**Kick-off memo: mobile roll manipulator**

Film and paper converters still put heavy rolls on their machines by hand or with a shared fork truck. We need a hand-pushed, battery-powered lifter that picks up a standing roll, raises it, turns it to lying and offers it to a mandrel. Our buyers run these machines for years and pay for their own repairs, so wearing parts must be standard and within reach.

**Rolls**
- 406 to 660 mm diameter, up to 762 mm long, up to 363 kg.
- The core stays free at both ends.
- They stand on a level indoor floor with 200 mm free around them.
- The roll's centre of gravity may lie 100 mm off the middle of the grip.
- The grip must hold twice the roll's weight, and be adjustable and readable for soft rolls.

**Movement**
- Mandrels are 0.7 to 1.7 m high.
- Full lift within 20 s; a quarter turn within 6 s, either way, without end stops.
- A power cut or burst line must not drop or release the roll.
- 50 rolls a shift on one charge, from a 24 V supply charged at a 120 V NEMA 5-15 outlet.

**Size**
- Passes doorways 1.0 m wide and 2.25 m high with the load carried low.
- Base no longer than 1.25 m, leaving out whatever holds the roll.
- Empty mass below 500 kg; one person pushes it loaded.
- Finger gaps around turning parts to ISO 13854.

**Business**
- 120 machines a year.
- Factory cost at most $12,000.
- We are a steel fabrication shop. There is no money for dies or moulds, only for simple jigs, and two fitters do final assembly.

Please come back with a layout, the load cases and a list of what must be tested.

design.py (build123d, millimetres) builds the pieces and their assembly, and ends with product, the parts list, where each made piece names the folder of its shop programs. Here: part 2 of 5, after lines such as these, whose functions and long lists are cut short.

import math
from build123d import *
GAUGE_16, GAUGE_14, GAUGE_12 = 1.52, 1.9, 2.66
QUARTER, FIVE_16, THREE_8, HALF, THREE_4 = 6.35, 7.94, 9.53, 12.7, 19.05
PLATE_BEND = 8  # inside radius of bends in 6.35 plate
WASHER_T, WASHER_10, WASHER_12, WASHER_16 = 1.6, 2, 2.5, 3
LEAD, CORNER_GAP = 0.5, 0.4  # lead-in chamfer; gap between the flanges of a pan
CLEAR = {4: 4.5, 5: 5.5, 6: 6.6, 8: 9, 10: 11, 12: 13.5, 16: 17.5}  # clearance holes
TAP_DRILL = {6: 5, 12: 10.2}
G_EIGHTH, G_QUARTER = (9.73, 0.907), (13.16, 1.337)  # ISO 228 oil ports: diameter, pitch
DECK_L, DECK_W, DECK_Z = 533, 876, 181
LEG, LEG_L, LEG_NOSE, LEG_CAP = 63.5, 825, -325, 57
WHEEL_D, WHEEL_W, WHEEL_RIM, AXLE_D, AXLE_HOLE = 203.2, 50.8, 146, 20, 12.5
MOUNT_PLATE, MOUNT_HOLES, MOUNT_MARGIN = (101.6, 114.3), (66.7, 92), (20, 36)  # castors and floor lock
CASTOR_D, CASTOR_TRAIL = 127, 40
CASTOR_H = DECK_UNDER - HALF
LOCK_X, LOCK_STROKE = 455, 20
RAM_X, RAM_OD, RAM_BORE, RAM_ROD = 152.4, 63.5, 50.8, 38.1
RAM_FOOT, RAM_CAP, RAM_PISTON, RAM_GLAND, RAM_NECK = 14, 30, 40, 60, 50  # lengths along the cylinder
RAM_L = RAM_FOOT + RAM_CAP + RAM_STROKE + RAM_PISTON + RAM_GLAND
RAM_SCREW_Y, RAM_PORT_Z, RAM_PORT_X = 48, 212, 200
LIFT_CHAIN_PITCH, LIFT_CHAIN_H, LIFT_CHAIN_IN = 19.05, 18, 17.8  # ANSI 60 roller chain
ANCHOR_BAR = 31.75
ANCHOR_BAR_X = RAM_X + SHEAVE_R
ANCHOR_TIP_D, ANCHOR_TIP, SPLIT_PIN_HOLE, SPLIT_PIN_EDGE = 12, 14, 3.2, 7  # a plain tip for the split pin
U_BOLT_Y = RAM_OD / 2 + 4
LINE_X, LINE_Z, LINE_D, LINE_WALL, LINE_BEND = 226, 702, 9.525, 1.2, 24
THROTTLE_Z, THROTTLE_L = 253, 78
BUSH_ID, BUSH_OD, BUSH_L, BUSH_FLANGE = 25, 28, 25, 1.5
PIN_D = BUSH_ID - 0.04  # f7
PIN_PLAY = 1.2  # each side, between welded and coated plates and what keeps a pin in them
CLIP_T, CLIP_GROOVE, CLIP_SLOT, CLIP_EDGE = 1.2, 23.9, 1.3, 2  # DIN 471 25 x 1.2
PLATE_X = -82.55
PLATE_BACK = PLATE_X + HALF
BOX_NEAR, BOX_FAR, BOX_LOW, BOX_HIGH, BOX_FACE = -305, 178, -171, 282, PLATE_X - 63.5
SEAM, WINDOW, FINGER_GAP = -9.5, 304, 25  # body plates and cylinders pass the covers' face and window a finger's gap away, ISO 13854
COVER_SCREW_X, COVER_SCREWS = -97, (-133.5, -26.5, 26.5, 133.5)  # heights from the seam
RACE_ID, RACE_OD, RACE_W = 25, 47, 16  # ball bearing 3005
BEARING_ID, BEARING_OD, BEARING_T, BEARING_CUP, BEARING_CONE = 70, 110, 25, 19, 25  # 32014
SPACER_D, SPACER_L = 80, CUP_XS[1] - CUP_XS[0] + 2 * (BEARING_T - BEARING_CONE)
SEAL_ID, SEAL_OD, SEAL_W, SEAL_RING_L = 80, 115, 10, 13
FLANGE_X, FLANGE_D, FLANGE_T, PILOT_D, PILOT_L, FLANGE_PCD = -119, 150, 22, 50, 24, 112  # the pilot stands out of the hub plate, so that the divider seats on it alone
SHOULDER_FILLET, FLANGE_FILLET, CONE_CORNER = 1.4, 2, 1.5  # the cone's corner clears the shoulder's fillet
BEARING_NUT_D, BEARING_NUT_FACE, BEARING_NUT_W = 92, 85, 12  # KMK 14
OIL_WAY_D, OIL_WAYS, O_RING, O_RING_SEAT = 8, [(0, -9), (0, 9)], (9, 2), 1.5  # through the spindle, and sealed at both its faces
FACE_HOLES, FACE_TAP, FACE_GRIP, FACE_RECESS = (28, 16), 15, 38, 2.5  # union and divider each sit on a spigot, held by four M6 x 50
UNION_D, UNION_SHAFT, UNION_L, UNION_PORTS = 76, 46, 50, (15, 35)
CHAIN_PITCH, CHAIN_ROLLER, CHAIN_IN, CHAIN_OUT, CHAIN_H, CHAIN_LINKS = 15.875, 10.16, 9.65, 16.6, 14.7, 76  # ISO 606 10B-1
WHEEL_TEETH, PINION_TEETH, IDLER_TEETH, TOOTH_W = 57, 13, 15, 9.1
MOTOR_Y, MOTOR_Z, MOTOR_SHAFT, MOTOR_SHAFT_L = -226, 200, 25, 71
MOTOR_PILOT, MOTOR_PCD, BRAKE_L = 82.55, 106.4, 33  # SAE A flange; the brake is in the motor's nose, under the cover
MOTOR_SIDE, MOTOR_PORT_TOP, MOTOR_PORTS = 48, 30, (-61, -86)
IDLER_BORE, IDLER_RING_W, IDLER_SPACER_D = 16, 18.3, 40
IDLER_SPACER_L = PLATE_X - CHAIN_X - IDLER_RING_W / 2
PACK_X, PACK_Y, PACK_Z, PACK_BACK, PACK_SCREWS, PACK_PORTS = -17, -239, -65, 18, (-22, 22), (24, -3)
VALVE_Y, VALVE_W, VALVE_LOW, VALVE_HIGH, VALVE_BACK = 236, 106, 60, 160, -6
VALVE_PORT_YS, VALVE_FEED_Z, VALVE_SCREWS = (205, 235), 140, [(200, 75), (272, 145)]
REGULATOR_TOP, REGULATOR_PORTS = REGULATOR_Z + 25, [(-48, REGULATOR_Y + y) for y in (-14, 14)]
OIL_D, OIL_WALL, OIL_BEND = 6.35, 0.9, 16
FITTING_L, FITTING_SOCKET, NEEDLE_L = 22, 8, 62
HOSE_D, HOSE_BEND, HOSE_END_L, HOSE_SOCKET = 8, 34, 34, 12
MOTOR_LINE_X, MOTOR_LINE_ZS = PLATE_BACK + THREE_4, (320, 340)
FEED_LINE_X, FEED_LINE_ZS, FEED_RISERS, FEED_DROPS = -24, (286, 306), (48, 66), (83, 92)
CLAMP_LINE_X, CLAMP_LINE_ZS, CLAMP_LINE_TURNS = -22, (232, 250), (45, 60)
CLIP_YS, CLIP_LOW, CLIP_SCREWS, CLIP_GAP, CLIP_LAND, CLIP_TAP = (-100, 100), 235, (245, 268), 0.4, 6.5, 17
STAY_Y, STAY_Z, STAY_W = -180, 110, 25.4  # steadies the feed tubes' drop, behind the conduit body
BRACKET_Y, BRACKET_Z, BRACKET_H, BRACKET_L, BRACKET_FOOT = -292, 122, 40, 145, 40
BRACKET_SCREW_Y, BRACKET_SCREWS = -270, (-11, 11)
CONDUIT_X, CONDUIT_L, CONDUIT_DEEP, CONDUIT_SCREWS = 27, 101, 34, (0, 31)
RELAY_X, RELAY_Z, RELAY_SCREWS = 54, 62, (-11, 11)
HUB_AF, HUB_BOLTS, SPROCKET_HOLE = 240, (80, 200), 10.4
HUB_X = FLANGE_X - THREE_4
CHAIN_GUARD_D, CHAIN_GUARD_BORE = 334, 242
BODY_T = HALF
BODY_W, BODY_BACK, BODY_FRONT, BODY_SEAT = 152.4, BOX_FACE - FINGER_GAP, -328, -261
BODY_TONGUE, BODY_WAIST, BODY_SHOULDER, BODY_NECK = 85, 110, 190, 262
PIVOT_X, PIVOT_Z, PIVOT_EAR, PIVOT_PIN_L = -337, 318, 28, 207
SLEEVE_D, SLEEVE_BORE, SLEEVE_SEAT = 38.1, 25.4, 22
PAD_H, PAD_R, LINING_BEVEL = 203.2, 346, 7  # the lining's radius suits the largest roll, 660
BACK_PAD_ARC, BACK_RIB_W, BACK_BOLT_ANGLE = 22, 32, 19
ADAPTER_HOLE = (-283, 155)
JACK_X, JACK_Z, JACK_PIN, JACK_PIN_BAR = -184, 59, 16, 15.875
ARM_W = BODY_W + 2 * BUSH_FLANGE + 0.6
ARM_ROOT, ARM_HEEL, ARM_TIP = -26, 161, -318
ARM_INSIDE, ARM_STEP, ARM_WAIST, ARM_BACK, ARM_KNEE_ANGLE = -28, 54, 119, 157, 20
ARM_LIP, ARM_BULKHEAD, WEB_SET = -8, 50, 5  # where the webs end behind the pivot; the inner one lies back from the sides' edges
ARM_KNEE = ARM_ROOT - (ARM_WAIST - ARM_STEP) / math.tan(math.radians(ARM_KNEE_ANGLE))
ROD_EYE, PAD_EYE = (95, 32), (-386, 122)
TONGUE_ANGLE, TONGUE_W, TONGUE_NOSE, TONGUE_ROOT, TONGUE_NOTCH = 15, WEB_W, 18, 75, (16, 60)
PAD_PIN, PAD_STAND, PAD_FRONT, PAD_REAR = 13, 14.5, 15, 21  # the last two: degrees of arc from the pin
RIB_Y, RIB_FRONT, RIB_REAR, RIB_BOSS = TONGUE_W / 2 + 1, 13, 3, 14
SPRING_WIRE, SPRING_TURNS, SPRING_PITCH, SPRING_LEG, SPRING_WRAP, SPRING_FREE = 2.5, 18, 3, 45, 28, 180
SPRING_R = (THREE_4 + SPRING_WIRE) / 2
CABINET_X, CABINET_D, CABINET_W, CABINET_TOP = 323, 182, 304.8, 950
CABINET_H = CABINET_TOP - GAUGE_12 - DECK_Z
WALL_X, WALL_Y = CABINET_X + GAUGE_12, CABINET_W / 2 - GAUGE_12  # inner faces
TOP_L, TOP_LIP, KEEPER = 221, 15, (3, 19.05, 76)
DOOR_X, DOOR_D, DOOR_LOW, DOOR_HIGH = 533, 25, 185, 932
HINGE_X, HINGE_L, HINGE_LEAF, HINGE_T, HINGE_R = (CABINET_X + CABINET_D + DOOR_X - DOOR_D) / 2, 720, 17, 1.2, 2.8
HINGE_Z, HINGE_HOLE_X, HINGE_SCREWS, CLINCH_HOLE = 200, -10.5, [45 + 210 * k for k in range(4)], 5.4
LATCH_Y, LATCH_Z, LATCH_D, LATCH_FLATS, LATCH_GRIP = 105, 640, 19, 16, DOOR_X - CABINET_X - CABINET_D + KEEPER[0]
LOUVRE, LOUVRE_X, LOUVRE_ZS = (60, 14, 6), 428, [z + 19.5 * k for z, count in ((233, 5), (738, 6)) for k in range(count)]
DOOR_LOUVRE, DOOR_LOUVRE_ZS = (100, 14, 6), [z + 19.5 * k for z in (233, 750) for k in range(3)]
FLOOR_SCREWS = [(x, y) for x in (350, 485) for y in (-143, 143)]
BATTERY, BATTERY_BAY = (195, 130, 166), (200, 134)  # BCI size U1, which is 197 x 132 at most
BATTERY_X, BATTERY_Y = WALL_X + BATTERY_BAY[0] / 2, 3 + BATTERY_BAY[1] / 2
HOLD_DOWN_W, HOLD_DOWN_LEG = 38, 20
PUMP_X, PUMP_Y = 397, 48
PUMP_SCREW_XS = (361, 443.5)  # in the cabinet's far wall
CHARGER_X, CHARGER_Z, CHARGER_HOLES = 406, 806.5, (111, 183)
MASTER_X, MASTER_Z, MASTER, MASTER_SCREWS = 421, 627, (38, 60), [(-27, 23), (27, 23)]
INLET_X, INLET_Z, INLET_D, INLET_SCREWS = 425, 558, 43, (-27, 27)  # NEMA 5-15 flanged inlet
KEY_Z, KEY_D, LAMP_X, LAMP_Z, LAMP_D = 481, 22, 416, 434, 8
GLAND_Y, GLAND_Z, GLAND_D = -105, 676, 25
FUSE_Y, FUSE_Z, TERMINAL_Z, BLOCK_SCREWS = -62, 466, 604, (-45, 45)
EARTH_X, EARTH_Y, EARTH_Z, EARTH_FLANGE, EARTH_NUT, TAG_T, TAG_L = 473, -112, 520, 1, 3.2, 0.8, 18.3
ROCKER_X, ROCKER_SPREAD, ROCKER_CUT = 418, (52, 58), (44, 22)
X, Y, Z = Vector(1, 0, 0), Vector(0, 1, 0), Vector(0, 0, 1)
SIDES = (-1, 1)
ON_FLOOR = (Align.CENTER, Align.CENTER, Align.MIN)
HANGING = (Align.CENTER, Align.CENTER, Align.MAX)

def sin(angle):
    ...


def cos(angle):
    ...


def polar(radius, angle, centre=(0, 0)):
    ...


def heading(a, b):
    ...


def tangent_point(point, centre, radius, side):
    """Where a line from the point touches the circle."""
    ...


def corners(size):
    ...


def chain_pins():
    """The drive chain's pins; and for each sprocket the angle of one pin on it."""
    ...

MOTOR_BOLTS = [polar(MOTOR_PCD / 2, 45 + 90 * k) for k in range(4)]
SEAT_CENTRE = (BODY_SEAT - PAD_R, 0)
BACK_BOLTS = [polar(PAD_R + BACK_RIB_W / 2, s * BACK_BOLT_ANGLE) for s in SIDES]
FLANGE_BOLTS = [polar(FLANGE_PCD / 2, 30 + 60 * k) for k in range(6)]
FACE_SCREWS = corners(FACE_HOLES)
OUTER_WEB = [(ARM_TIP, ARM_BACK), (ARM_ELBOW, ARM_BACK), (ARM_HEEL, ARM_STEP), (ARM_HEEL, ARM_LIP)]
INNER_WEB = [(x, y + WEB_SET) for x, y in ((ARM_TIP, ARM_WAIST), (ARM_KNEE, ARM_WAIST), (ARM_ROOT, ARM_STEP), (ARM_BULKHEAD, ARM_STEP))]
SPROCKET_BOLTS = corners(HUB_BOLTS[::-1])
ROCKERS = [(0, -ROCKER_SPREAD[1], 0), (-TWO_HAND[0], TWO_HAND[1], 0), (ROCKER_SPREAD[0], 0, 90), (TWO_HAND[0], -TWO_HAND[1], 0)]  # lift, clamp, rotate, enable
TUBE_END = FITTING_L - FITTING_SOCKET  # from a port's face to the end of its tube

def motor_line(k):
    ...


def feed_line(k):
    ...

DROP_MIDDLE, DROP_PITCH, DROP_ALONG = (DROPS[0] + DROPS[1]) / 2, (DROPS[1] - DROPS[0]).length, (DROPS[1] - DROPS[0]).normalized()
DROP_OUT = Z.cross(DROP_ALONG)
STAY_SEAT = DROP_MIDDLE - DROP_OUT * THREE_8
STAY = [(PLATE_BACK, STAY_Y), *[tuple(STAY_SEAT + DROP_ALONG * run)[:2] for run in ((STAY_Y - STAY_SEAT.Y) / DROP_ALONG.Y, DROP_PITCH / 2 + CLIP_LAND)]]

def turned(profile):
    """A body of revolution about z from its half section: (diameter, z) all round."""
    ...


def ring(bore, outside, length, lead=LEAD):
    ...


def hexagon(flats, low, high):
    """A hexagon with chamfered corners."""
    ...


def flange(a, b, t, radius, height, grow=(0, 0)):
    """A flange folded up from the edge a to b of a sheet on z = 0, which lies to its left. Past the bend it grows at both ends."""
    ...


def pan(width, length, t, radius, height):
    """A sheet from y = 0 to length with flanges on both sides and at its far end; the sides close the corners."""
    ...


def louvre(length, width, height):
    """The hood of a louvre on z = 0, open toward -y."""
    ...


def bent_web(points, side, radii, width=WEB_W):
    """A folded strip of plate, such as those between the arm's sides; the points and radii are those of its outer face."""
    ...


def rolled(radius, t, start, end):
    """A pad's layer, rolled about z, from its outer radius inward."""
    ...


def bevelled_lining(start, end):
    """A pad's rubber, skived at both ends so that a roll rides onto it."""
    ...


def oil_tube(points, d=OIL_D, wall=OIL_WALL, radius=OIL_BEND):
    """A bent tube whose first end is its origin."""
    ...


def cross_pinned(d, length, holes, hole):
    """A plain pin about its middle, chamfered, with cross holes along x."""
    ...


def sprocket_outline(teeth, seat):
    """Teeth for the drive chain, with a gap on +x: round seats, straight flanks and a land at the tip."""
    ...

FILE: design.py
def make_idler_spacer():
    """Stands the idler off the rotator plate, in line with the chain; its bolt clamps it over the slot."""
    with BuildPart() as spacer:
        add(ring(IDLER_BORE + 0.5, IDLER_SPACER_D, IDLER_SPACER_L))
    return spacer.part


def rotator_cover(way):
    """Its face lies on z = 0, with y running from the seam: up for the upper cover, down for the lower."""
    middle, end = (BOX_NEAR + BOX_FAR) / 2, BOX_HIGH if way > 0 else BOX_LOW
    with BuildPart() as cover:
        with Locations((0, 0.25)):
            add(pan(BOX_FAR - BOX_NEAR, abs(end - SEAM) - 0.25, GAUGE_14, GAUGE_14, PLATE_X - BOX_FACE))
        with BuildSketch():
            with Locations((-way * middle, -way * SEAM)):
                RegularPolygon(WINDOW / 2, 8, major_radius=False, rotation=22.5)
        extrude(amount=GAUGE_14, mode=Mode.SUBTRACT)
        with Locations(*[Plane.YZ * Pos(z, COVER_SCREW_X - BOX_FACE) for z in COVER_SCREWS[2:]]):
            Hole(CLEAR[5] / 2)
    return cover.part


def make_upper_cover():
    return rotator_cover(1)


def make_lower_cover():
    return rotator_cover(-1)


CLIP_MIDDLE, FEED_MIDDLE, CLIP_PITCH = sum(MOTOR_LINE_ZS) / 2, sum(FEED_LINE_ZS) / 2, MOTOR_LINE_ZS[1] - MOTOR_LINE_ZS[0]
CLIP_STEP = FEED_LINE_X - PLATE_BACK


def make_tube_post():
    """x rearward from the rotator plate, y up from the upper cap's screw. The motor tubes lie in its head, and the feed tubes in its step."""
    step = FEED_MIDDLE - CLIP_MIDDLE
    with BuildPart() as post:
        with BuildSketch():
            with Locations((0, CLIP_LOW - CLIP_MIDDLE)):
                Rectangle(THREE_4, MOTOR_LINE_ZS[1] + CLIP_LAND - CLIP_LOW, align=Align.MIN)
            with Locations((0, step)):
                Rectangle(CLIP_STEP, CLIP_PITCH + 2 * CLIP_LAND, align=(Align.MIN, Align.CENTER))
            with Locations(*[(THREE_4, z - CLIP_MIDDLE) for z in MOTOR_LINE_ZS], *[(CLIP_STEP, z - CLIP_MIDDLE) for z in FEED_LINE_ZS]):
                Circle(OIL_D / 2, mode=Mode.SUBTRACT)
        extrude(amount=THREE_4 / 2, both=True)
        with Locations(*[Plane.YZ * Pos(z - CLIP_MIDDLE, 0) for z in CLIP_SCREWS]):
            Hole(CLEAR[6] / 2)
        with Locations(Plane.YZ):
            Hole(6 / 2)
        with Locations(Plane.YZ.offset(CLIP_STEP) * Pos(step, 0)):
            Hole(6 / 2, CLIP_TAP)
            Hole(TAP_DRILL[6] / 2, CLIP_TAP + 3)
    return post.part


def clamp_half(pitch):
    """For two tubes on x = 0. It stands off their middle, so that its screw squeezes them."""
    with BuildPart() as cap:
        with BuildSketch():
            with Locations((CLIP_GAP, 0)):
                Rectangle(THREE_8 - CLIP_GAP, pitch + 2 * CLIP_LAND, align=(Align.MIN, Align.CENTER))
            with Locations(*[(0, s * pitch / 2) for s in SIDES]):
                Circle(OIL_D / 2, mode=Mode.SUBTRACT)
        extrude(amount=THREE_4 / 2, both=True)
        with Locations(Plane.YZ):
            Hole(CLEAR[6] / 2)
    return cap.part


def make_tube_cap():
    return clamp_half(CLIP_PITCH)


def make_drop_clamp():
    return clamp_half(DROP_PITCH)


def make_tube_stay():
    """Welded on the rotator plate; its end is folded to lie along both drops, and tapped for their clamp."""
    with BuildPart() as stay:
        add(bent_web(STAY, Side.RIGHT, PLATE_BEND + QUARTER, STAY_W))
        with Locations(Plane(origin=STAY_SEAT, z_dir=DROP_OUT)):
            Hole(6 / 2, QUARTER)
    return stay.part


def make_junction_bracket():
    """Its arm lies on z = 0, x rearward from the rotator plate and y down; its foot rises from it."""
    edge, relay = 2 * GAUGE_12, (RELAY_X - PLATE_BACK, BRACKET_Z - RELAY_Z)
    with BuildPart() as bracket:
        with BuildSketch():
            with Locations((edge, 0)):
                Rectangle(BRACKET_L - edge, BRACKET_H, align=(Align.MIN, Align.CENTER))
            with Locations((relay[0], 0)):
                Rectangle(2 * (BRACKET_L - relay[0]), relay[1] + 12, align=(Align.CENTER, Align.MIN))
            with Locations(*[(CONDUIT_X + x - PLATE_BACK, 0) for x in CONDUIT_SCREWS], *[(relay[0] + x, relay[1]) for x in RELAY_SCREWS]):
                Circle(CLEAR[5] / 2, mode=Mode.SUBTRACT)
        extrude(amount=GAUGE_12)
        add(flange((edge, BRACKET_H / 2), (edge, -BRACKET_H / 2), GAUGE_12, GAUGE_12, BRACKET_FOOT))
        with Locations(*[Plane.YZ * Pos(z, BRACKET_SCREW_Y - BRACKET_Y) for z in BRACKET_SCREWS]):
            Hole(CLEAR[6] / 2)
    return bracket.part


def make_motor_tube_a():
    return oil_tube(motor_line(0))


def make_motor_tube_b():
    return oil_tube(motor_line(1))


def make_pressure_tube():
    return oil_tube(feed_line(0))


def make_return_tube():
    return oil_tube(feed_line(1))


def make_regulator_tube():
    with BuildPart() as tube:
        with BuildSketch():
            Circle(OIL_D / 2)
            Circle(OIL_D / 2 - OIL_WALL, mode=Mode.SUBTRACT)
        extrude(amount=VALVE_LOW - REGULATOR_TOP - 2 * TUBE_END)
    return tube.part


# ================================================================ Clamp
def make_hub_plate():
    with BuildPart() as hub:
        with BuildSketch():
            RegularPolygon(HUB_AF / 2, 8, major_radius=False, rotation=22.5)
            Circle(PILOT_D / 2, mode=Mode.SUBTRACT)
        extrude(amount=THREE_4)
        with Locations(*FLANGE_BOLTS):
            Hole(CLEAR[12] / 2)
        with Locations(*SPROCKET_BOLTS):
            Hole(SPROCKET_HOLE / 2)
    return hub.part


def make_chain_guard():
    """Welded on the hub plate's corners, it turns 3.4 behind the covers' window and keeps fingers from the chain."""
    with BuildPart() as guard:
        with BuildSketch():
            Circle(CHAIN_GUARD_D / 2)
            Circle(CHAIN_GUARD_BORE / 2, mode=Mode.SUBTRACT)
        extrude(amount=GAUGE_12)
    return guard.part


def make_body_plate():
    """x as in the machine, y across the clamp from the rotation axis."""
    pivot, shoulder, neck = (PIVOT_X, PIVOT_Z), (BODY_BACK, BODY_SHOULDER), (BODY_FRONT, BODY_NECK)
    ear = [tangent_point(shoulder, pivot, PIVOT_EAR, 1), polar(PIVOT_EAR, 135, pivot), tangent_point(neck, pivot, PIVOT_EAR, -1)]
    lip = (BODY_FRONT, math.sqrt(PAD_R**2 - (BODY_FRONT - SEAT_CENTRE[0]) ** 2))
    with BuildPart() as plate:
        with BuildSketch():
            with BuildLine():
                Polyline((HUB_X, 0), (HUB_X, BODY_TONGUE), (BODY_BACK, BODY_WAIST), shoulder, ear[0])
                ThreePointArc(*ear)
                Polyline(ear[2], neck, lip)
                RadiusArc(lip, (BODY_SEAT, 0), PAD_R)
                mirror(about=Plane.XZ)
            make_face()
        extrude(amount=BODY_T)
        for s in SIDES:
            for (x, y), d in ((pivot, SLEEVE_D + 0.2), ((JACK_X, JACK_Z), JACK_PIN), (ADAPTER_HOLE, 10), ((SEAT_CENTRE[0] + BACK_BOLTS[1][0], BACK_BOLTS[1][1]), CLEAR[10])):
                with Locations((x, s * y)):
                    Hole(d / 2)
    return plate.part


def make_pivot_sleeve():
    with BuildPart() as sleeve:
        seat = [(SLEEVE_D, 0), (BUSH_OD + 2, 0), (BUSH_OD, 1), (BUSH_OD, SLEEVE_SEAT), (SLEEVE_BORE, SLEEVE_SEAT)]
        add(turned(seat + [(d, BODY_W - z) for d, z in seat[::-1]]))
    return sleeve.part


def make_back_pad():
    return rolled(PAD_R, QUARTER, -BACK_PAD_ARC, BACK_PAD_ARC)


def make_back_lining():
    return bevelled_lining(-BACK_PAD_ARC, BACK_PAD_ARC)


def make_back_rib():
    with BuildPart() as rib:
        with BuildSketch():
            Circle(PAD_R + BACK_RIB_W)
            Circle(PAD_R, mode=Mode.SUBTRACT)
            Polygon((0, 0), polar(2 * PAD_R, -BACK_PAD_ARC), polar(2 * PAD_R, BACK_PAD_ARC), align=None, mode=Mode.INTERSECT)
        extrude(amount=HALF)
        with Locations(*BACK_BOLTS):
            Hole(10 / 2)
    return rib.part


def make_arm_cheek():
    with BuildPart() as cheek:
        with BuildSketch() as outline:
            Polygon((ARM_ROOT, ARM_INSIDE), (ARM_HEEL, ARM_INSIDE), (ARM_HEEL, ARM_STEP), (ARM_ROOT, ARM_STEP), align=None)
            fillet(outline.vertices().filter_by(lambda v: v.X > 0 or v.Y < 0), 8)
        extrude(amount=THREE_8)
        Hole(BUSH_ID / 2)
        with Locations(ROD_EYE):
            Hole(JACK_PIN / 2)
    return cheek.part


def make_arm_side():
    lap = ARM_STEP - 14  # where it lies under the cheek
    with BuildPart() as side:
        with BuildSketch() as outline:
            Polygon((ARM_ROOT, ARM_STEP), (ARM_ROOT, lap), (ROD_EYE[0] - 40, lap), (ROD_EYE[0] - 10, ARM_LIP), *OUTER_WEB[::-1], (ARM_TIP, ARM_WAIST), (ARM_KNEE, ARM_WAIST), align=None)
            fillet([outline.vertices().sort_by_distance(fold)[0] for fold in OUTER_WEB[1:3]], PLATE_BEND + QUARTER)
        extrude(amount=QUARTER)
        with Locations(ROD_EYE):
            Hole(JACK_PIN / 2)
    return side.part


def make_outer_web():
    return bent_web(OUTER_WEB, Side.RIGHT, PLATE_BEND + QUARTER)


def make_inner_web():
    return bent_web(INNER_WEB, Side.LEFT, [PLATE_BEND, PLATE_BEND + QUARTER])


def make_arm_tongue():
    """Plugs the arm's mouth, where a 6 mm fillet runs all round it. The pad's pin lies along y; the notch takes the spring."""
    deep, wide = TONGUE_NOTCH
    half = [(deep, wide / 2), (-TONGUE_NOSE, wide / 2), (-TONGUE_NOSE, TONGUE_W / 2), (TONGUE_ROOT, TONGUE_W / 2)]
    with BuildPart() as tongue:
        with BuildSketch() as outline:
            Polygon(*[(x, -y) for x, y in half], *half[::-1], align=None)
            fillet(outline.vertices().filter_by(lambda v: v.X < deep + 1), 4)
        extrude(amount=THREE_4 / 2, both=True)
        with Locations(Plane.XZ):
            Hole(PAD_PIN / 2)
    return tongue.part


def make_arm_pad():
    return rolled(PAD_R, QUARTER, 90 - PAD_REAR, 90 + PAD_FRONT)


def make_arm_lining():
    return bevelled_lining(90 - PAD_REAR, 90 + PAD_FRONT)


def make_pad_rib():
    centre = (0, -PAD_R - PAD_STAND)
    front, rear = polar(PAD_R + 4, 90 + RIB_FRONT, centre), polar(PAD_R + 4, 90 - RIB_REAR, centre)
    boss = [tangent_point(rear, (0, 0), RIB_BOSS, 1), (0, RIB_BOSS), tangent_point(front, (0, 0), RIB_BOSS, -1)]
    with BuildPart() as rib:
        with BuildSketch():
            with BuildLine():
                Polyline(polar(PAD_R, 90 - RIB_REAR, centre), rear, boss[0])
                ThreePointArc(*boss)
                Polyline(boss[2], front, polar(PAD_R, 90 + RIB_FRONT, centre))
                RadiusArc(polar(PAD_R, 90 + RIB_FRONT, centre), polar(PAD_R, 90 - RIB_REAR, centre), PAD_R)
            make_face()
        extrude(amount=THREE_8)
        Hole(PAD_PIN / 2)
    return rib.part


PIVOT_KEEP, JACK_KEEP = ARM_W / 2 + THREE_8 + PIN_PLAY + 6 / 2, BODY_W / 2 + PIN_PLAY + 4 / 2  # cross pins, from the middle
ROD_KEEP, PAD_KEEP = -55, RIB_Y + THREE_8 + PIN_PLAY + 4 / 2


def make_pivot_pin():
    return cross_pinned(PIN_D, PIVOT_PIN_L, (-PIVOT_KEEP, PIVOT_KEEP), 6)


def make_base_pin():
    return cross_pinned(JACK_PIN_BAR, 174, (-JACK_KEEP, JACK_KEEP), 4)


def make_rod_pin():
    return cross_pinned(JACK_PIN_BAR, 172, (ROD_KEEP,), 4)


def make_pad_pin():
    return cross_pinned(HALF, 184, (-PAD_KEEP, PAD_KEEP), 4)


def make_pad_spring():
    """The first leg lies along +x on the tongue; the other bears on the pad's back."""
    height = SPRING_PITCH * (SPRING_TURNS + SPRING_WRAP / 360)
    with BuildPart() as spring:
        with BuildLine(mode=Mode.PRIVATE):
            coil = Helix(SPRING_PITCH, height, SPRING_R).rotate(Axis.Z, 90)
        with BuildLine() as wire:
            Line(coil @ 0 + X * SPRING_LEG, coil @ 0)
            add(coil)
            Line(coil @ 1, coil @ 1 + Vector(*polar(SPRING_LEG, 180 + SPRING_WRAP)))
        with BuildSketch(Plane(origin=coil @ 0 + X * SPRING_LEG, z_dir=-X)):
            Circle(SPRING_WIRE / 2)
        sweep(path=wire.wire())
    return spring.part


# ================================================================ Cabinet
FRONT_HOLES = [(0, LINE_Z, 26), (GLAND_Y, GLAND_Z, GLAND_D + 0.4), *[(FUSE_Y, z + k, CLEAR[5]) for z in (FUSE_Z, TERMINAL_Z) for k in BLOCK_SCREWS]]  # y, z, diameter
CHARGER_SCREWS = [(CHARGER_X + x, CHARGER_Z + z) for x, z in corners(CHARGER_HOLES)]
SIDE_HOLES = [(INLET_X, INLET_Z, INLET_D + 1), (INLET_X, KEY_Z, KEY_D + 0.4), (LAMP_X, LAMP_Z, LAMP_D + 0.2), *[(x, z, CLEAR[5]) for x, z in CHARGER_SCREWS],
              *[(MASTER_X + x, MASTER_Z + z, CLEAR[4]) for x, z in MASTER_SCREWS], *[(INLET_X, INLET_Z + z, CLEAR[4]) for z in INLET_SCREWS],
              *[(HINGE_X + HINGE_HOLE_X, HINGE_Z + z, CLINCH_HOLE) for z in HINGE_SCREWS]]  # x, z, diameter
FAR_HOLES = [(x, LINE_Z, CLEAR[10]) for x in PUMP_SCREW_XS]


def make_cabinet_shell():
    """Its front lies on z = 0, x across the machine and y up from the deck."""
    x = CABINET_W / 2 - 2 * GAUGE_12
    near = Plane(origin=(-CABINET_W / 2, -DECK_Z, -CABINET_X), x_dir=Z, z_dir=-X)
    with BuildPart() as shell:
        Box(2 * x, CABINET_H, GAUGE_12, align=(Align.CENTER, Align.MIN, Align.MIN))
        add(flange((x, 0), (x, CABINET_H), GAUGE_12, GAUGE_12, CABINET_D))
        add(flange((-x, CABINET_H), (-x, 0), GAUGE_12, GAUGE_12, CABINET_D))
        with BuildSketch():
            for y, z, d in FRONT_HOLES:
                with Locations((y, z - DECK_Z)):
                    Circle(d / 2)
        extrude(amount=GAUGE_12, mode=Mode.SUBTRACT)
        with BuildSketch(near):
            for along, z, d in SIDE_HOLES:
                with Locations((along, z)):
                    Circle(d / 2)
            with Locations((MASTER_X, MASTER_Z)):
                Rectangle(MASTER[0] + 1, MASTER[1] + 1)
        extrude(amount=-GAUGE_12, mode=Mode.SUBTRACT)
        with BuildSketch(near.offset(-CABINET_W)):
            for along, z, d in FAR_HOLES:
                with Locations((along, z)):
                    Circle(d / 2)
        extrude(amount=GAUGE_12, mode=Mode.SUBTRACT)
        for depth, mode in ((0, Mode.ADD), (GAUGE_12, Mode.SUBTRACT)):
            with Locations(*[Plane(origin=(s * (CABINET_W / 2 - depth), z - DECK_Z, LOUVRE_X - CABINET_X), x_dir=-s * Z, z_dir=s * X) for s in SIDES for z in LOUVRE_ZS]):
                add(louvre(*LOUVRE), mode=mode)
    return shell.part


def make_cabinet_floor():
    """Its tongue reaches into the door, and turns up as a sill that keeps the batteries in."""
    sill, half = BATTERY_BAY[0] - GAUGE_12, BATTERY_Y + BATTERY_BAY[1] / 2
    with BuildPart() as floor:
        with BuildSketch() as outline:
            Rectangle(CABINET_D - GAUGE_12, 2 * WALL_Y, align=(Align.MIN, Align.CENTER))
            chamfer(outline.vertices().group_by(Axis.X)[0], 4)
            Rectangle(sill, 2 * half, align=(Align.MIN, Align.CENTER))
            with Locations(*[(x - WALL_X, y) for x, y in FLOOR_SCREWS], (BATTERY_X - WALL_X, 0)):
                Circle(CLEAR[6] / 2, mode=Mode.SUBTRACT)
        extrude(amount=GAUGE_12)
        add(flange((sill, -half), (sill, half), GAUGE_12, GAUGE_12, TOP_LIP))
    return floor.part


def make_cabinet_top():
    """Lies upside down, x rearward from the front edge."""
    flat = TOP_L - 2 * GAUGE_12
    with BuildPart() as top:
        with BuildSketch():
            Rectangle(flat, CABINET_W, align=(Align.MIN, Align.CENTER))
            with Locations(*[Location((ROCKER_X + x - CABINET_X, -y), angle) for x, y, angle in ROCKERS]):
                Rectangle(*ROCKER_CUT, mode=Mode.SUBTRACT)
        extrude(amount=GAUGE_12)
        add(flange((flat, -CABINET_W / 2), (flat, CABINET_W / 2), GAUGE_12, GAUGE_12, TOP_LIP))
    return top.part


def make_latch_keeper():
    with BuildPart() as keeper:  # the latch's cam catches behind it
        Box(*KEEPER)
    return keeper.part


def make_cabinet_door():
    """Its outer face lies on z = 0, y up from its lower edge."""
    with BuildPart() as door:
        add(pan(CABINET_W, DOOR_HIGH - DOOR_LOW, GAUGE_14, GAUGE_14, DOOR_D))
        with BuildSketch():
            with Locations((-LATCH_Y, LATCH_Z - DOOR_LOW)):
                Circle((LATCH_D + 0.2) / 2)
                Rectangle(2 * LATCH_D, LATCH_FLATS + 0.2, mode=Mode.INTERSECT)
        extrude(amount=GAUGE_14, mode=Mode.SUBTRACT)
        for depth, mode in ((0, Mode.ADD), (GAUGE_14, Mode.SUBTRACT)):
            with Locations(*[Plane(origin=(0, z - DOOR_LOW, depth), x_dir=-X, z_dir=-Z) for z in DOOR_LOUVRE_ZS]):
                add(louvre(*DOOR_LOUVRE), mode=mode)
    return door.part


def make_battery_bar():
    """Lies upside down; its ends turn down over the batteries' sides."""
    x, y = HOLD_DOWN_W / 2, BATTERY_Y + BATTERY_BAY[1] / 2 - GAUGE_12
    with BuildPart() as hold:
        Box(2 * x, 2 * y, GAUGE_12, align=ON_FLOOR)
        add(flange((x, y), (-x, y), GAUGE_12, GAUGE_12, HOLD_DOWN_LEG))
        add(flange((-x, -y), (x, -y), GAUGE_12, GAUGE_12, HOLD_DOWN_LEG))
        Hole(CLEAR[6] / 2)
    return hold.part


# ================================================================ Standard parts
HEX_FLATS = {4: 7, 6: 10, 8: 13, 10: 16, 12: 18, 16: 24}


def shank(d, length):
    return turned([(0, 0), (d, 0), (d, 0.5 - length), (d - 1, -length), (0, -length)])


def make_hex_bolt(d, length):
    with BuildPart() as bolt:  # ISO 4017
        add(hexagon(HEX_FLATS[d], 0, {10: 6.4, 12: 7.5, 16: 10}[d]))
        add(shank(d, length))
    return bolt.part


def make_cap_screw(d, length):
    head, key = {6: (10, 5), 8: (13, 6), 10: (16, 8), 12: (18, 10)}[d]
    with BuildPart() as screw:  # ISO 4762
        add(turned([(0, 0), (head, 0), (head, 0.9 * d), (head - 0.2 * d, d), (0, d)]))
        add(shank(d, length))
        with BuildSketch(Plane.XY.offset(d)):
            RegularPolygon(key / 2, 6, major_radius=False)
        extrude(amount=-0.55 * d, mode=Mode.SUBTRACT)
    return screw.part

def make_button_screw(d, length):
    head, high, key = {10: (17.5, 5.5, 6), 12: (21, 6.6, 8)}[d]
    with BuildPart() as screw:  # ISO 7380
        with BuildSketch(Plane.XZ):
            with BuildLine():
                Polyline((0.6 * key, high), (0, high), (0, 0), (head / 2, 0), (head / 2, 0.15 * high))
                RadiusArc((head / 2, 0.15 * high), (0.6 * key, high), -0.6 * head)
            make_face()
        revolve(axis=Axis.Z)
        add(shank(d, length))
        with BuildSketch(Plane.XY.offset(high)):
            RegularPolygon(key / 2, 6, major_radius=False)
        extrude(amount=-0.55 * high, mode=Mode.SUBTRACT)
    return screw.part


def make_pan_screw(d, length):
    head, high = {4: (8, 3.1), 5: (9.5, 3.7), 6: (12, 4.6)}[d]
    with BuildPart() as screw:  # ISO 7045
        Cylinder(head / 2, high, align=ON_FLOOR)
        fillet(screw.edges().sort_by(Axis.Z)[-1], 0.55 * high)
        add(shank(d, length))
        with BuildSketch(Plane.XY.offset(high)):
            Rectangle(0.9 * d, 0.2 * d)
            Rectangle(0.2 * d, 0.9 * d)
        extrude(amount=-0.6 * high, mode=Mode.SUBTRACT)
    return screw.part


def make_set_screw(d, length):
    with BuildPart() as screw:  # ISO 4026
        add(shank(d, length))
        with BuildSketch():
            RegularPolygon(d / 4, 6, major_radius=False)
        extrude(amount=-0.6 * d, mode=Mode.SUBTRACT)
    return screw.part


def make_nut(d, high, flats=None):
    with BuildPart() as nut:  # ISO 4032, and thin panel nuts
        add(hexagon(flats or HEX_FLATS[d], 0, high))
        Hole(d / 2)
    return nut.part


def make_lock_nut(d):
    flats_high, high = {4: (3.2, 5), 6: (5.2, 7), 8: (6.8, 9.2), 10: (8.4, 11.4), 12: (10.8, 14.4), 16: (14.8, 19.6)}[d]
    with BuildPart() as nut:  # ISO 7040
        add(hexagon(HEX_FLATS[d], 0, flats_high))
        Cylinder(0.47 * HEX_FLATS[d], high, align=ON_FLOOR)
        Hole(d / 2)
    return nut.part


def make_clinch_nut():
    with BuildPart() as nut:  # M4
        add(turned([(4, 2), (7.9, 2), (7.9, 0), (CLINCH_HOLE, 0), (CLINCH_HOLE, -0.9), (4, -0.9)]))
    return nut.part


def make_weld_stud():
    with BuildPart() as weld_stud:  # ISO 13918 PT, M4 x 12
        add(turned([(0, 0), (5.5, 0), (5.5, EARTH_FLANGE), (4, EARTH_FLANGE), (4, 11.6), (3.2, 12), (0, 12)]))
    return weld_stud.part


def make_washer(d, bore=6.4, t=WASHER_T):
    with BuildPart() as washer:
        Cylinder(d / 2, t, align=ON_FLOOR)
        Hole(bore / 2)
    return washer.part


def make_spring_pin(d, length):
    with BuildPart() as pin:  # ISO 8752, about its middle
        Cylinder(d / 2, length)
        chamfer(pin.edges().filter_by(GeomType.CIRCLE), 0.1 * d)
        Hole(0.3 * d)
        Box(0.12 * d, d, length, align=(Align.CENTER, Align.MAX, Align.CENTER), mode=Mode.SUBTRACT)
    return pin.part


def make_split_pin():
    """ISO 1234, 3.2 x 20, as opened behind an anchor's tip. Its eye stands on z = 0."""
    d, gap, eye_r, eye_z, spread = 2.8, 0.03, 1.43, 3.6, 60
    foot = (eye_z**2 + gap**2 - eye_r**2) / (2 * (eye_r - gap))
    neck = ((foot + gap) * eye_r / (foot + eye_r), foot * eye_z / (foot + eye_r))
    with BuildPart() as pin:
        for side, length in ((1, 23.2), (-1, 20)):
            with BuildSketch() as wire:
                Circle(d / 2)
                with Locations((side * (gap - d), 0)):
                    Rectangle(2 * d, 2 * d, mode=Mode.SUBTRACT)
            knee = (side * (gap + d - d * cos(spread)), -ANCHOR_TIP_D - d * sin(spread))
            with BuildLine(Plane.XZ) as leg:
                Line((side * gap, 0), (side * gap, -ANCHOR_TIP_D))
                TangentArc((side * gap, -ANCHOR_TIP_D), knee, tangent=(0, -1))
                Line(knee, polar(length - ANCHOR_TIP_D - d * math.radians(spread), side * spread - 90, knee))
            sweep(wire.sketch, path=leg.line)
        with BuildLine(Plane.XZ) as eye:
            rise = TangentArc((-gap, 0), (-neck[0], neck[1]), tangent=(0, 1))
            loop = TangentArc((-neck[0], neck[1]), neck, tangent=rise % 1)
            TangentArc(neck, (gap, 0), tangent=loop % 1)
        sweep(wire.sketch, path=eye.line)
    return pin.part


def make_circlip():
    with BuildPart() as clip:
        with BuildSketch():
            with Locations((0, 0.6)):
                Circle(CLIP_GROOVE / 2 + 2.4)
            with Locations((-4.2, -13.3), (4.2, -13.3)):
                Circle(2.4)
                Circle(1, mode=Mode.SUBTRACT)
            Circle(CLIP_GROOVE / 2, mode=Mode.SUBTRACT)
            Rectangle(4.2, CLIP_GROOVE, align=(Align.CENTER, Align.MAX), mode=Mode.SUBTRACT)
        extrude(amount=CLIP_T)
    return clip.part


def make_bush():
    with BuildPart() as bush:
        add(ring(BUSH_ID, BUSH_OD, BUSH_L, 0.3))
    return bush.part


def make_flanged_bush():
    with BuildPart() as bush:
        add(turned([(BUSH_ID, BUSH_FLANGE), (35, BUSH_FLANGE), (35, 0), (BUSH_OD, 0), (BUSH_OD, -19.4), (BUSH_OD - 0.5, -20), (BUSH_ID, -20)]))
    return bush.part


def make_inner_race():
    """With both rows of balls."""
    with BuildPart() as race:
        add(ring(RACE_ID, 32, RACE_W))
        with Locations((0, 0, RACE_W / 4 + 0.5), (0, 0, 3 * RACE_W / 4 - 0.5)):
            Torus(17.8, 2.6)
    return race.part


def make_outer_race():
    """With its seals."""
    half = [(RACE_OD, LEAD), (RACE_OD - 1, 0), (41, 0), (41, 0.4), (32.2, 0.4), (32.2, 1.4), (40.84, 1.4)]
    with BuildPart() as race:
        add(turned(half + [(d, RACE_W - z) for d, z in half[::-1]]))
    return race.part


RACE_ANGLE, RACE_LOW = 16, 46.8  # the cup's raceway, and its radius at the cup's back
RACE_SLOPE = math.tan(math.radians(RACE_ANGLE))


def make_bearing_cup():
    with BuildPart() as cup:
        add(turned([(2 * RACE_LOW, 0), (BEARING_OD - 3, 0), (BEARING_OD, 1.5), (BEARING_OD, BEARING_CUP), (2 * (RACE_LOW + RACE_SLOPE * BEARING_CUP), BEARING_CUP)]))
    return cup.part


def make_bearing_cone():
    low, roller, middle = BEARING_T - BEARING_CONE, (9.5, 14), 10.6
    with BuildPart() as cone:
        add(turned([(BEARING_ID, low), (SPACER_D + 1, low), (SPACER_D + 1, 4), (79, 4), (87, 20), (92, 20), (92, BEARING_T), (BEARING_ID + 2 * CONE_CORNER, BEARING_T), (BEARING_ID, BEARING_T - CONE_CORNER)]))
        with PolarLocations(RACE_LOW + RACE_SLOPE * middle - roller[0] / 2 / cos(RACE_ANGLE) - 0.04, 24):
            with Locations((0, 0, middle)):
                Cylinder(roller[0] / 2, roller[1], rotation=(0, RACE_ANGLE, 0))
    return cone.part


def make_shaft_seal():
    with BuildPart() as seal:
        add(turned([(SEAL_ID + 4, 0), (SEAL_OD, 0), (SEAL_OD, SEAL_W - 1), (SEAL_OD - 1, SEAL_W), (SEAL_OD - 5, SEAL_W), (SEAL_OD - 5, 2.5), (SEAL_ID + 7, 2.5),
                    (SEAL_ID + 7, 7.5), (SEAL_ID, 7.5), (SEAL_ID, 6)]))
    return seal.part


def make_o_ring():
    with BuildPart() as seal:
        Torus(sum(O_RING) / 2, O_RING[1] / 2)
    return seal.part


def make_grease_nipple():
    with BuildPart() as nipple:  # DIN 71412 A
        add(shank(6, 5.5))
        add(hexagon(7, 0, 3))
        add(turned([(0, 3), (4.8, 3), (4.8, 6), (6.5, 7.2), (6.5, 8.2), (4.2, 10.5), (0, 10.5)]))
    return nipple.part


def make_bearing_nut():
    with BuildPart() as nut:  # KMK 14
        add(turned([(BEARING_ID, 0), (BEARING_NUT_FACE, 0), (BEARING_NUT_D, 2), (BEARING_NUT_D, BEARING_NUT_W), (BEARING_ID, BEARING_NUT_W)]))
        with PolarLocations(BEARING_NUT_D / 2, 4):
            Box(7, 8, 30, mode=Mode.SUBTRACT)
    return nut.part


def make_key():
    with BuildPart() as key:  # DIN 6885 A 8 x 7 x 25
        with BuildSketch():
            SlotOverall(25, 8)
        extrude(amount=7)
    return key.part


def make_u_bolt():
    end = ANCHOR_BAR_X + ANCHOR_BAR / 2 + 12 - RAM_X
    with BuildPart() as bolt:
        with BuildLine() as path:
            Line((end, U_BOLT_Y), (0, U_BOLT_Y))
            ThreePointArc((0, U_BOLT_Y), (-U_BOLT_Y, 0), (0, -U_BOLT_Y))
            Line((0, -U_BOLT_Y), (end, -U_BOLT_Y))
        with BuildSketch(Plane.YZ.offset(end)):
            with Locations((U_BOLT_Y, 0)):
                Circle(8 / 2)
        sweep(path=path.wire())
    return bolt.part


# ================================================================ Bought units: running gear
def make_wheel_hub():
    rim, hub = WHEEL_W / 2 - 1, LEG / 2 - 0.5
    half = [(AXLE_D + 0.05, hub), (48, hub), (52, 6), (WHEEL_RIM - 40, 6), (WHEEL_RIM - 32, rim), (WHEEL_RIM, rim)]
    with BuildPart() as centre:
        add(turned(half + [(d, -z) for d, z in half[::-1]]))
    return centre.part


def make_wheel_tread():
    with BuildPart() as tread:
        Cylinder(WHEEL_D / 2, WHEEL_W)
        fillet(tread.edges().filter_by(GeomType.CIRCLE), 9)
        Hole(WHEEL_RIM / 2)
    return tread.part


def top_plate():
    with BuildPart() as plate:
        with BuildSketch():
            RectangleRounded(*MOUNT_PLATE, 8)
            with Locations(*corners(MOUNT_HOLES)):
                Circle(CLEAR[10] / 2, mode=Mode.SUBTRACT)
        extrude(amount=-QUARTER)
    return plate.part


def make_castor_plate():
    with BuildPart() as plate:
        add(top_plate())
        add(turned([(0, -QUARTER), (72, -QUARTER), (72, -14), (20, -14), (20, -23.2), (34, -23.2), (34, -28), (0, -28)]))  # race and kingpin
    return plate.part


def make_castor_fork():
    axle, gap = (CASTOR_TRAIL, CASTOR_D / 2 - CASTOR_H), WHEEL_W + 4
    with BuildPart() as fork:
        with BuildSketch(Plane.XZ):
            Polygon((-30, -19), (-30, -40), (axle[0] - 11, axle[1] - 10), (axle[0] + 15, axle[1]), (34, -19), align=None)
            with Locations(axle):
                Circle(15)
        extrude(amount=gap / 2 + 4, both=True)
        with Locations((0, 0, -23.1)):
            Box(200, gap, 200, align=HANGING, mode=Mode.SUBTRACT)
        add(turned([(20.2, -14.1), (72, -14.1), (72, -23.1), (20.2, -23.1)]))
        Hole(20.2 / 2)
        with Locations(Plane.XZ * Pos(*axle)):
            Cylinder(6, gap + 8)
            add(hexagon(18, gap / 2 + 4, gap / 2 + 9))
            add(hexagon(18, -gap / 2 - 9, -gap / 2 - 4))
    return fork.part


def make_castor_wheel():
    half = [(12.1, WHEEL_W / 2 + 1.7), (34, WHEEL_W / 2 + 1.7), (38, 8), (84, 8), (90, WHEEL_W / 2), (CASTOR_D - 12, WHEEL_W / 2), (CASTOR_D, WHEEL_W / 2 - 7)]
    with BuildPart() as wheel:
        add(turned(half + [(d, -z) for d, z in half[::-1]]))
    return wheel.part


def make_floor_lock():
    with BuildPart() as lock:
        add(top_plate())
        add(turned([(0, -QUARTER), (50, -QUARTER), (50, -85), (32.4, -85), (32.4, -45 - LOCK_STROKE), (42, -45 - LOCK_STROKE), (42, -35), (0, -35)]))
    return lock.part


def make_floor_lock_foot():
    sole = LOCK_STROKE - CASTOR_H
    with BuildPart() as foot:
        add(turned([(0, -35), (41.6, -35), (41.6, -45), (32, -45), (32, sole + 18), (76, sole + 12), (76, sole), (0, sole)]))
        with BuildSketch(Plane.XZ):  # pedal
            Polygon((10, -112), (60, -112), (80, -100), (105, -100), (105, -95), (72, -95), (55, -92), (10, -92), align=None)
        extrude(amount=13, both=True)
        with Locations((90, 0, -97.5)):
            Box(32, 56, 5)
            with GridLocations(9, 0, 3, 1):
                Box(4, 46, 8)
    return foot.part


# ================================================================ Bought units: hydraulics
def make_lift_barrel():
    floor, gland = RAM_FOOT + RAM_CAP, RAM_L - RAM_GLAND
    with BuildPart() as barrel:
        with BuildSketch():
            RectangleRounded(88, 2 * RAM_SCREW_Y + 26, 6)
            with Locations(*[(0, s * RAM_SCREW_Y) for s in SIDES]):
                Circle(CLEAR[6] / 2, mode=Mode.SUBTRACT)
        extrude(amount=RAM_FOOT)
        with Locations((0, 0, RAM_FOOT)):
            Box(RAM_PORT_X - RAM_X, 30, 34, align=(Align.MIN, Align.CENTER, Align.MIN))
        Cylinder(RAM_OD / 2, RAM_L, align=ON_FLOOR)
        add(turned([(0, floor), (RAM_BORE, floor), (RAM_BORE, gland), (RAM_ROD + 0.1, gland), (RAM_ROD + 0.1, RAM_L), (0, RAM_L)]), mode=Mode.SUBTRACT)
        with Locations(Plane.YZ.offset(RAM_PORT_X - RAM_X) * Pos(0, RAM_PORT_Z - DECK_Z)):
            Hole(G_QUARTER[0] / 2, 13)
            Hole(3, RAM_PORT_X - RAM_X + 5)
        with Locations((0, 0, floor)):
            Hole(2.5, floor - RAM_PORT_Z + DECK_Z)
    return barrel.part


def make_lift_rod():
    length = RAM_L + RAM_NECK - RAM_FOOT - RAM_CAP
    with BuildPart() as rod:
        add(turned([(0, -26), (12, -26), (12, 0), (RAM_ROD, 0), (RAM_ROD, RAM_PISTON - length), (RAM_BORE - 0.1, RAM_PISTON - length), (RAM_BORE - 0.1, -length), (0, -length)]))
    return rod.part


def make_chain_link():
    """The lift chain's connecting link, with the first roller."""
    with BuildPart() as link:
        with BuildSketch(Plane.XZ):
            with Locations((0, LIFT_CHAIN_PITCH / 2)):
                SlotCenterToCenter(LIFT_CHAIN_PITCH, 15.6, rotation=90)
        extrude(amount=LIFT_CHAIN_IN / 2 + 2.4, both=True)
        Box(30, LIFT_CHAIN_IN, 80, mode=Mode.SUBTRACT)
        with Locations(Plane.XZ):
            with Locations((0, 0), (0, LIFT_CHAIN_PITCH)):
                Cylinder(3, 27)
            with Locations((0, LIFT_CHAIN_PITCH)):
                Cylinder(6, LIFT_CHAIN_IN)
    return link.part


def make_fitting(port, tube, flats, length):
    """A straight compression fitting: its stud goes into the port below z = 0, and its ferrule bites the tube."""
    with BuildPart() as fitting:
        add(shank(port[0], 8))
        add(hexagon(flats, 0, 6))
        Cylinder(0.42 * flats, length, align=ON_FLOOR)
        add(hexagon(flats, length - 13, length))
        if length > 2 * FITTING_L:  # needle valve
            add(hexagon(flats, 14, length - 20))
        Hole(0.3 * tube)
        with Locations((0, 0, length)):
            Hole(tube / 2, FITTING_SOCKET)
    return fitting.part


def make_hose_end():
    """A G1/8 adapter, the swivel nut on it, and the ferrule that is swaged on the hose."""
    with BuildPart() as end:
        add(shank(G_EIGHTH[0], 8))
        add(hexagon(14, 0, 7))
        add(hexagon(14, 9, 18))
        Cylinder(12 / 2, HOSE_END_L, align=ON_FLOOR)
        Hole(1.6)
        with Locations((0, 0, HOSE_END_L)):
            Hole(HOSE_D / 2, HOSE_SOCKET)
    return end.part


def make_fuse_elbow():
    x, z = LINE_X - RAM_PORT_X, THROTTLE_Z - RAM_PORT_Z
    with BuildPart() as elbow:
        with Locations(Plane.YZ):
            add(shank(G_QUARTER[0], 10))
            add(hexagon(19, 0, 8))
            Cylinder(8, x, align=ON_FLOOR)
        with Locations((x, 0, 0)):
            Box(21, 19, 21)
            Cylinder(8.5, z, align=ON_FLOOR)
            add(hexagon(19, z - 14, z))
            with Locations((0, 0, z)):
                Hole(G_QUARTER[0] / 2, 12)
                Hole(3, z + 3)
        with Locations(Plane.YZ.offset(x)):
            Hole(3, x + 10)
    return elbow.part


def make_flow_valve():
    with BuildPart() as valve:
        add(shank(G_QUARTER[0], 10))
        add(hexagon(22, 0, THROTTLE_L))
        Hole(3)
        with Locations((0, 0, THROTTLE_L)):
            Hole(G_QUARTER[0] / 2, 12)
    return valve.part


def make_lift_manifold():
    face = WALL_X - PUMP_X
    with BuildPart() as manifold:
        with Locations((face, 0)):
            Box(137, 132, 32, align=(Align.MIN, Align.CENTER, Align.CENTER))
        with Locations((sum(PUMP_SCREW_XS) / 2 - PUMP_X, 0)):  # mounting foot
            Box(110, WALL_Y - PUMP_Y, 32, align=(Align.CENTER, Align.MIN, Align.CENTER))
        with Locations(Plane(origin=(face, -PUMP_Y, 0), z_dir=-X)):
            Hole(G_QUARTER[0] / 2, 12)
            Hole(3, 60)
        with Locations(*[Plane(origin=(x - PUMP_X, WALL_Y - PUMP_Y, 0), z_dir=Y) for x in PUMP_SCREW_XS]):
            Hole(10 / 2, 20)
        with Locations(Plane.YZ.offset(face + 137)):  # relief and check valves
            with Locations((-35, 0), (35, 0)):
                add(hexagon(22, 0, 14))
    return manifold.part


def make_lift_motor():
    with BuildPart() as motor:
        add(turned([(0, 16), (114, 16), (114, 150), (117, 150), (117, 190), (105, 196), (0, 196)]))
        with Locations((70, 0, 95)):  # contactor
            Cylinder(21, 56)
            with Locations((0, -11, 28), (0, 11, 28)):
                Cylinder(4, 14, align=ON_FLOOR)
        with Locations((0, -57, 170)):  # minus terminal
            Cylinder(4, 28, rotation=(90, 0, 0))
        with Locations(Plane.XZ.offset(66) * Pos(35, 0)):  # lowering valve's coil
            Cylinder(18, 46, align=ON_FLOOR)
            Cylinder(8, 54, align=ON_FLOOR)
        with Locations((35, -75, 16)):
            Box(16, 12, 30, align=ON_FLOOR)
        with Locations((20, -66, 42)):
            Box(30, 36, 8, align=ON_FLOOR)
    return motor.part


def make_lift_tank():
    with BuildPart() as tank:
        add(turned([(116, -16), (122, -16), (122, -36), (136, -56), (136, -304), (112, -316), (0, -316), (0, -313), (110, -313), (130, -302), (130, -57), (116, -37)]))
        with Locations(Plane.YZ.offset(66) * Pos(0, -80)):  # filler
            Cylinder(17, 26, align=ON_FLOOR)
    return tank.part


def make_pack_manifold():
    face, back = PLATE_BACK - PACK_X, PACK_BACK - PACK_X
    with BuildPart() as manifold:
        with BuildSketch() as outline:
            with Locations((face, 0)):
                Rectangle(back - face, 82, align=(Align.MIN, Align.CENTER))
            chamfer(outline.vertices(), 6)
        extrude(amount=18, both=True)
        with Locations(*[Plane.YZ.offset(back) * Pos(y, 0) for y in PACK_PORTS]):
            Hole(G_EIGHTH[0] / 2, 10)
            Hole(2, 30)
        with Locations(*[Plane(origin=(face, y, 0), z_dir=-X) for y in PACK_SCREWS]):
            Hole(8 / 2, 16)
        with Locations(Plane.XZ.offset(41) * Pos(10, 0)):  # relief valve
            add(hexagon(24, 0, 9))
    return manifold.part


def make_pack_motor():
    with BuildPart() as motor:
        add(turned([(0, 18), (70, 18), (70, 50), (80, 57), (94, 57), (94, 76), (92, 77), (92, 180), (94, 181), (94, 195), (86, 199), (0, 199)]))
        with Locations(*[Plane.YZ.offset(40) * Pos(y, 67) for y in (-16, 6)]):  # terminals
            Cylinder(4, 16, align=ON_FLOOR)
    return motor.part


def pack_tank_body(wall):
    with BuildPart() as body:
        with BuildSketch(Plane.XZ):
            Polygon((wall - 35, wall - 100), (58 - wall, wall - 100), (83 - wall, -36), (85 - wall, -18 - wall), (wall - 41, -18 - wall), align=None)
        extrude(amount=50 - wall, both=True)
        fillet([e for e in body.edges() if e.center().Z < -18.1 - wall and (e.center().Z < -99 + wall or abs(e.center().Y) > 1)], 9 - wall)
    return body.part


def make_pack_tank():
    with BuildPart() as tank:
        add(pack_tank_body(0))
        add(pack_tank_body(3), mode=Mode.SUBTRACT)
        with Locations((0, 0, -18)):
            Hole(25, 4)
    return tank.part


def make_pack_cap():
    with BuildPart() as cap:
        Cylinder(15, 19, align=ON_FLOOR)
        fillet(cap.edges().sort_by(Axis.Z)[-1], 3)
    return cap.part


def make_orbit_motor():
    """The mounting face is z = 0, and the shaft leaves toward -z."""
    with BuildPart() as motor:
        with BuildSketch():
            RectangleRounded(2 * MOTOR_SIDE, 2 * MOTOR_SIDE, 8)
        extrude(amount=52)
        add(turned([(0, 52), (88, 52), (98, 60), (98, 84), (96, 85), (98, 86), (98, 116), (92, 123), (0, 123)]))
        with Locations((0, 0, 123)):
            with PolarLocations(35, 7):
                add(hexagon(13, 0, 6))
        add(turned([(0, 0), (MOTOR_SHAFT + 0.1, 0), (MOTOR_SHAFT + 0.1, 9.9), (36, 9.9), (36, 40.1), (0, 40.1)]), mode=Mode.SUBTRACT)
        with Locations(*MOTOR_BOLTS):
            Cylinder(10 / 2, 16, align=ON_FLOOR, mode=Mode.SUBTRACT)
    return motor.part


def make_motor_brake():
    """The motor's nose and pilot. Springs press its discs together, and the oil that drives the motor frees them."""
    outside = MOTOR_PILOT - 0.05
    with BuildPart() as brake:
        add(turned([(MOTOR_SHAFT + 0.1, 0), (outside, 0), (outside, 2 - BRAKE_L), (outside - 4, -BRAKE_L), (MOTOR_SHAFT + 0.1, -BRAKE_L)]))
    return brake.part


MOTOR_KEY_Z, SET_SCREW_Z, PINION_HUB = -56, 15, 47


def make_motor_shaft():
    with BuildPart() as shaft:
        add(turned([(0, -MOTOR_SHAFT_L), (MOTOR_SHAFT - 2, -MOTOR_SHAFT_L), (MOTOR_SHAFT, 1 - MOTOR_SHAFT_L), (MOTOR_SHAFT, 10), (35.9, 10), (35.9, 40), (0, 40)]))
        with BuildSketch(Plane.YZ.offset(MOTOR_SHAFT / 2 - 4)):
            with Locations((0, MOTOR_KEY_Z)):
                SlotOverall(25, 8, rotation=90)
        extrude(amount=5, mode=Mode.SUBTRACT)
    return shaft.part


def make_motor_valve():
    with BuildPart() as block:
        with Locations((-MOTOR_SIDE, MOTOR_PORT_TOP, THREE_4)):
            Box(51, 40, 35, align=(Align.MAX, Align.MAX, Align.CENTER))
        chamfer(block.edges(), 1)
        with Locations(*[Plane(origin=(x, MOTOR_PORT_TOP, THREE_4), z_dir=Y) for x in MOTOR_PORTS]):
            Hole(G_EIGHTH[0] / 2, 10)
            Hole(2, 25)
    return block.part


def make_motor_sprocket():
    with BuildPart() as sprocket:
        with BuildSketch():
            add(sprocket_outline(PINION_TEETH, CHAIN_ROLLER / 2 + 0.1))
        extrude(amount=TOOTH_W / 2, both=True)
        Cylinder(PINION_HUB / 2, 30 - TOOTH_W / 2, align=ON_FLOOR)
        Hole((MOTOR_SHAFT + 0.02) / 2)
        Box(MOTOR_SHAFT / 2 + 3.3, 8, 80, align=(Align.MIN, Align.CENTER, Align.CENTER), mode=Mode.SUBTRACT)
        with Locations(Plane(origin=(0, PINION_HUB / 2, SET_SCREW_Z), z_dir=Y)):
            Hole(6 / 2, PINION_HUB / 2)
    return sprocket.part


def make_idler_sprocket():
    """With its bearing's outer ring and seals."""
    half = [(40, 6), (34, 6), (34, 5.5), (24.2, 5.5), (24.2, 3.55), (35.04, 3.55)]
    with BuildPart() as sprocket:
        with BuildSketch():
            add(sprocket_outline(IDLER_TEETH, CHAIN_ROLLER / 2 + 0.1))
        extrude(amount=TOOTH_W / 2, both=True)
        Hole(40 / 2)
        add(turned(half + [(d, -z) for d, z in half[::-1]]))
    return sprocket.part


def make_idler_bearing():
    """The wide inner ring, with the balls."""
    with BuildPart() as race:
        with Locations((0, 0, -IDLER_RING_W / 2)):
            add(ring(IDLER_BORE + 0.2, 24, IDLER_RING_W))
        Torus(14, 3.5)
    return race.part


def make_drive_chain():
    pins = chain_pins()[0]
    with BuildPart() as chain:
        with BuildSketch(mode=Mode.PRIVATE) as plates:
            for a, b in zip(pins, pins[1:] + pins[:1]):
                with Locations(Location(((a[0] + b[0]) / 2, (a[1] + b[1]) / 2), heading(a, b))):
                    Rectangle(math.dist(a, b), 11)
            with Locations(*pins):
                Circle(CHAIN_H / 2)
        for z in (CHAIN_IN / 2, -CHAIN_OUT / 2):
            extrude(Pos(0, 0, z) * plates.sketch, amount=(CHAIN_OUT - CHAIN_IN) / 2, dir=Z)
        with Locations(*pins):
            Cylinder(CHAIN_ROLLER / 2, CHAIN_IN)
    return chain.part


def spindle_face():
    """What is cut from a unit that sits on an end of the spindle, z = 0: the spigot's recess, the O-rings' seats and the screws' holes."""
    with BuildPart() as room:
        Cylinder(PILOT_D / 2, FACE_RECESS, align=HANGING)
        with Locations(*OIL_WAYS):
            Cylinder(O_RING[0] / 2 + O_RING[1], O_RING_SEAT, align=ON_FLOOR)
        with Locations(*FACE_SCREWS):
            Cylinder(CLEAR[6] / 2, FACE_GRIP, align=ON_FLOOR)
    return room.part


def make_union_rotor():
    """Its screws go in from the open rear end."""
    with BuildPart() as rotor:
        add(turned([(0, -FACE_RECESS), (58, -FACE_RECESS), (58, 5), (UNION_SHAFT, 5), (UNION_SHAFT, UNION_L - 5), (52, UNION_L - 5), (52, UNION_L), (0, UNION_L)]))
        add(spindle_face(), mode=Mode.SUBTRACT)
        with Locations(*[(x, y, UNION_L) for x, y in FACE_SCREWS]):
            Hole(11 / 2, UNION_L - FACE_GRIP)
        for (x, y), z in zip(OIL_WAYS, UNION_PORTS):
            with Locations((x, y, z + 3)):
                Hole(2.5, z + 3)
            with Locations(Plane(origin=(x, y, z), z_dir=(0, -y, 0))):
                Hole(2, UNION_SHAFT / 2)
    return rotor.part


def make_union_body():
    with BuildPart() as body:
        with Locations((0, 0, 5.5)):
            add(ring(UNION_SHAFT + 0.05, UNION_D, UNION_L - 11))
        split(bisect_by=Plane(origin=(0, UNION_D / 2 - 3, 0), z_dir=Y), keep=Keep.BOTTOM)
        with Locations(*[(0, 0, z) for z in UNION_PORTS]):  # a gallery for each way
            Cylinder(UNION_SHAFT / 2 + 2.5, 6, mode=Mode.SUBTRACT)
        with Locations(*[Plane(origin=(0, UNION_D / 2 - 3, z), z_dir=Y) for z in UNION_PORTS]):
            Hole(G_EIGHTH[0] / 2, 8.5)
            Hole(2, 14)
        with Locations(Plane(origin=(0, -UNION_D / 2, sum(UNION_PORTS) / 2), z_dir=-Y)):
            Hole(8 / 2, 11)
    return body.part


VALVE_TOP_PORTS = [(x, y) for x in (MOTOR_LINE_X, CLAMP_LINE_X) for y in VALVE_PORT_YS]
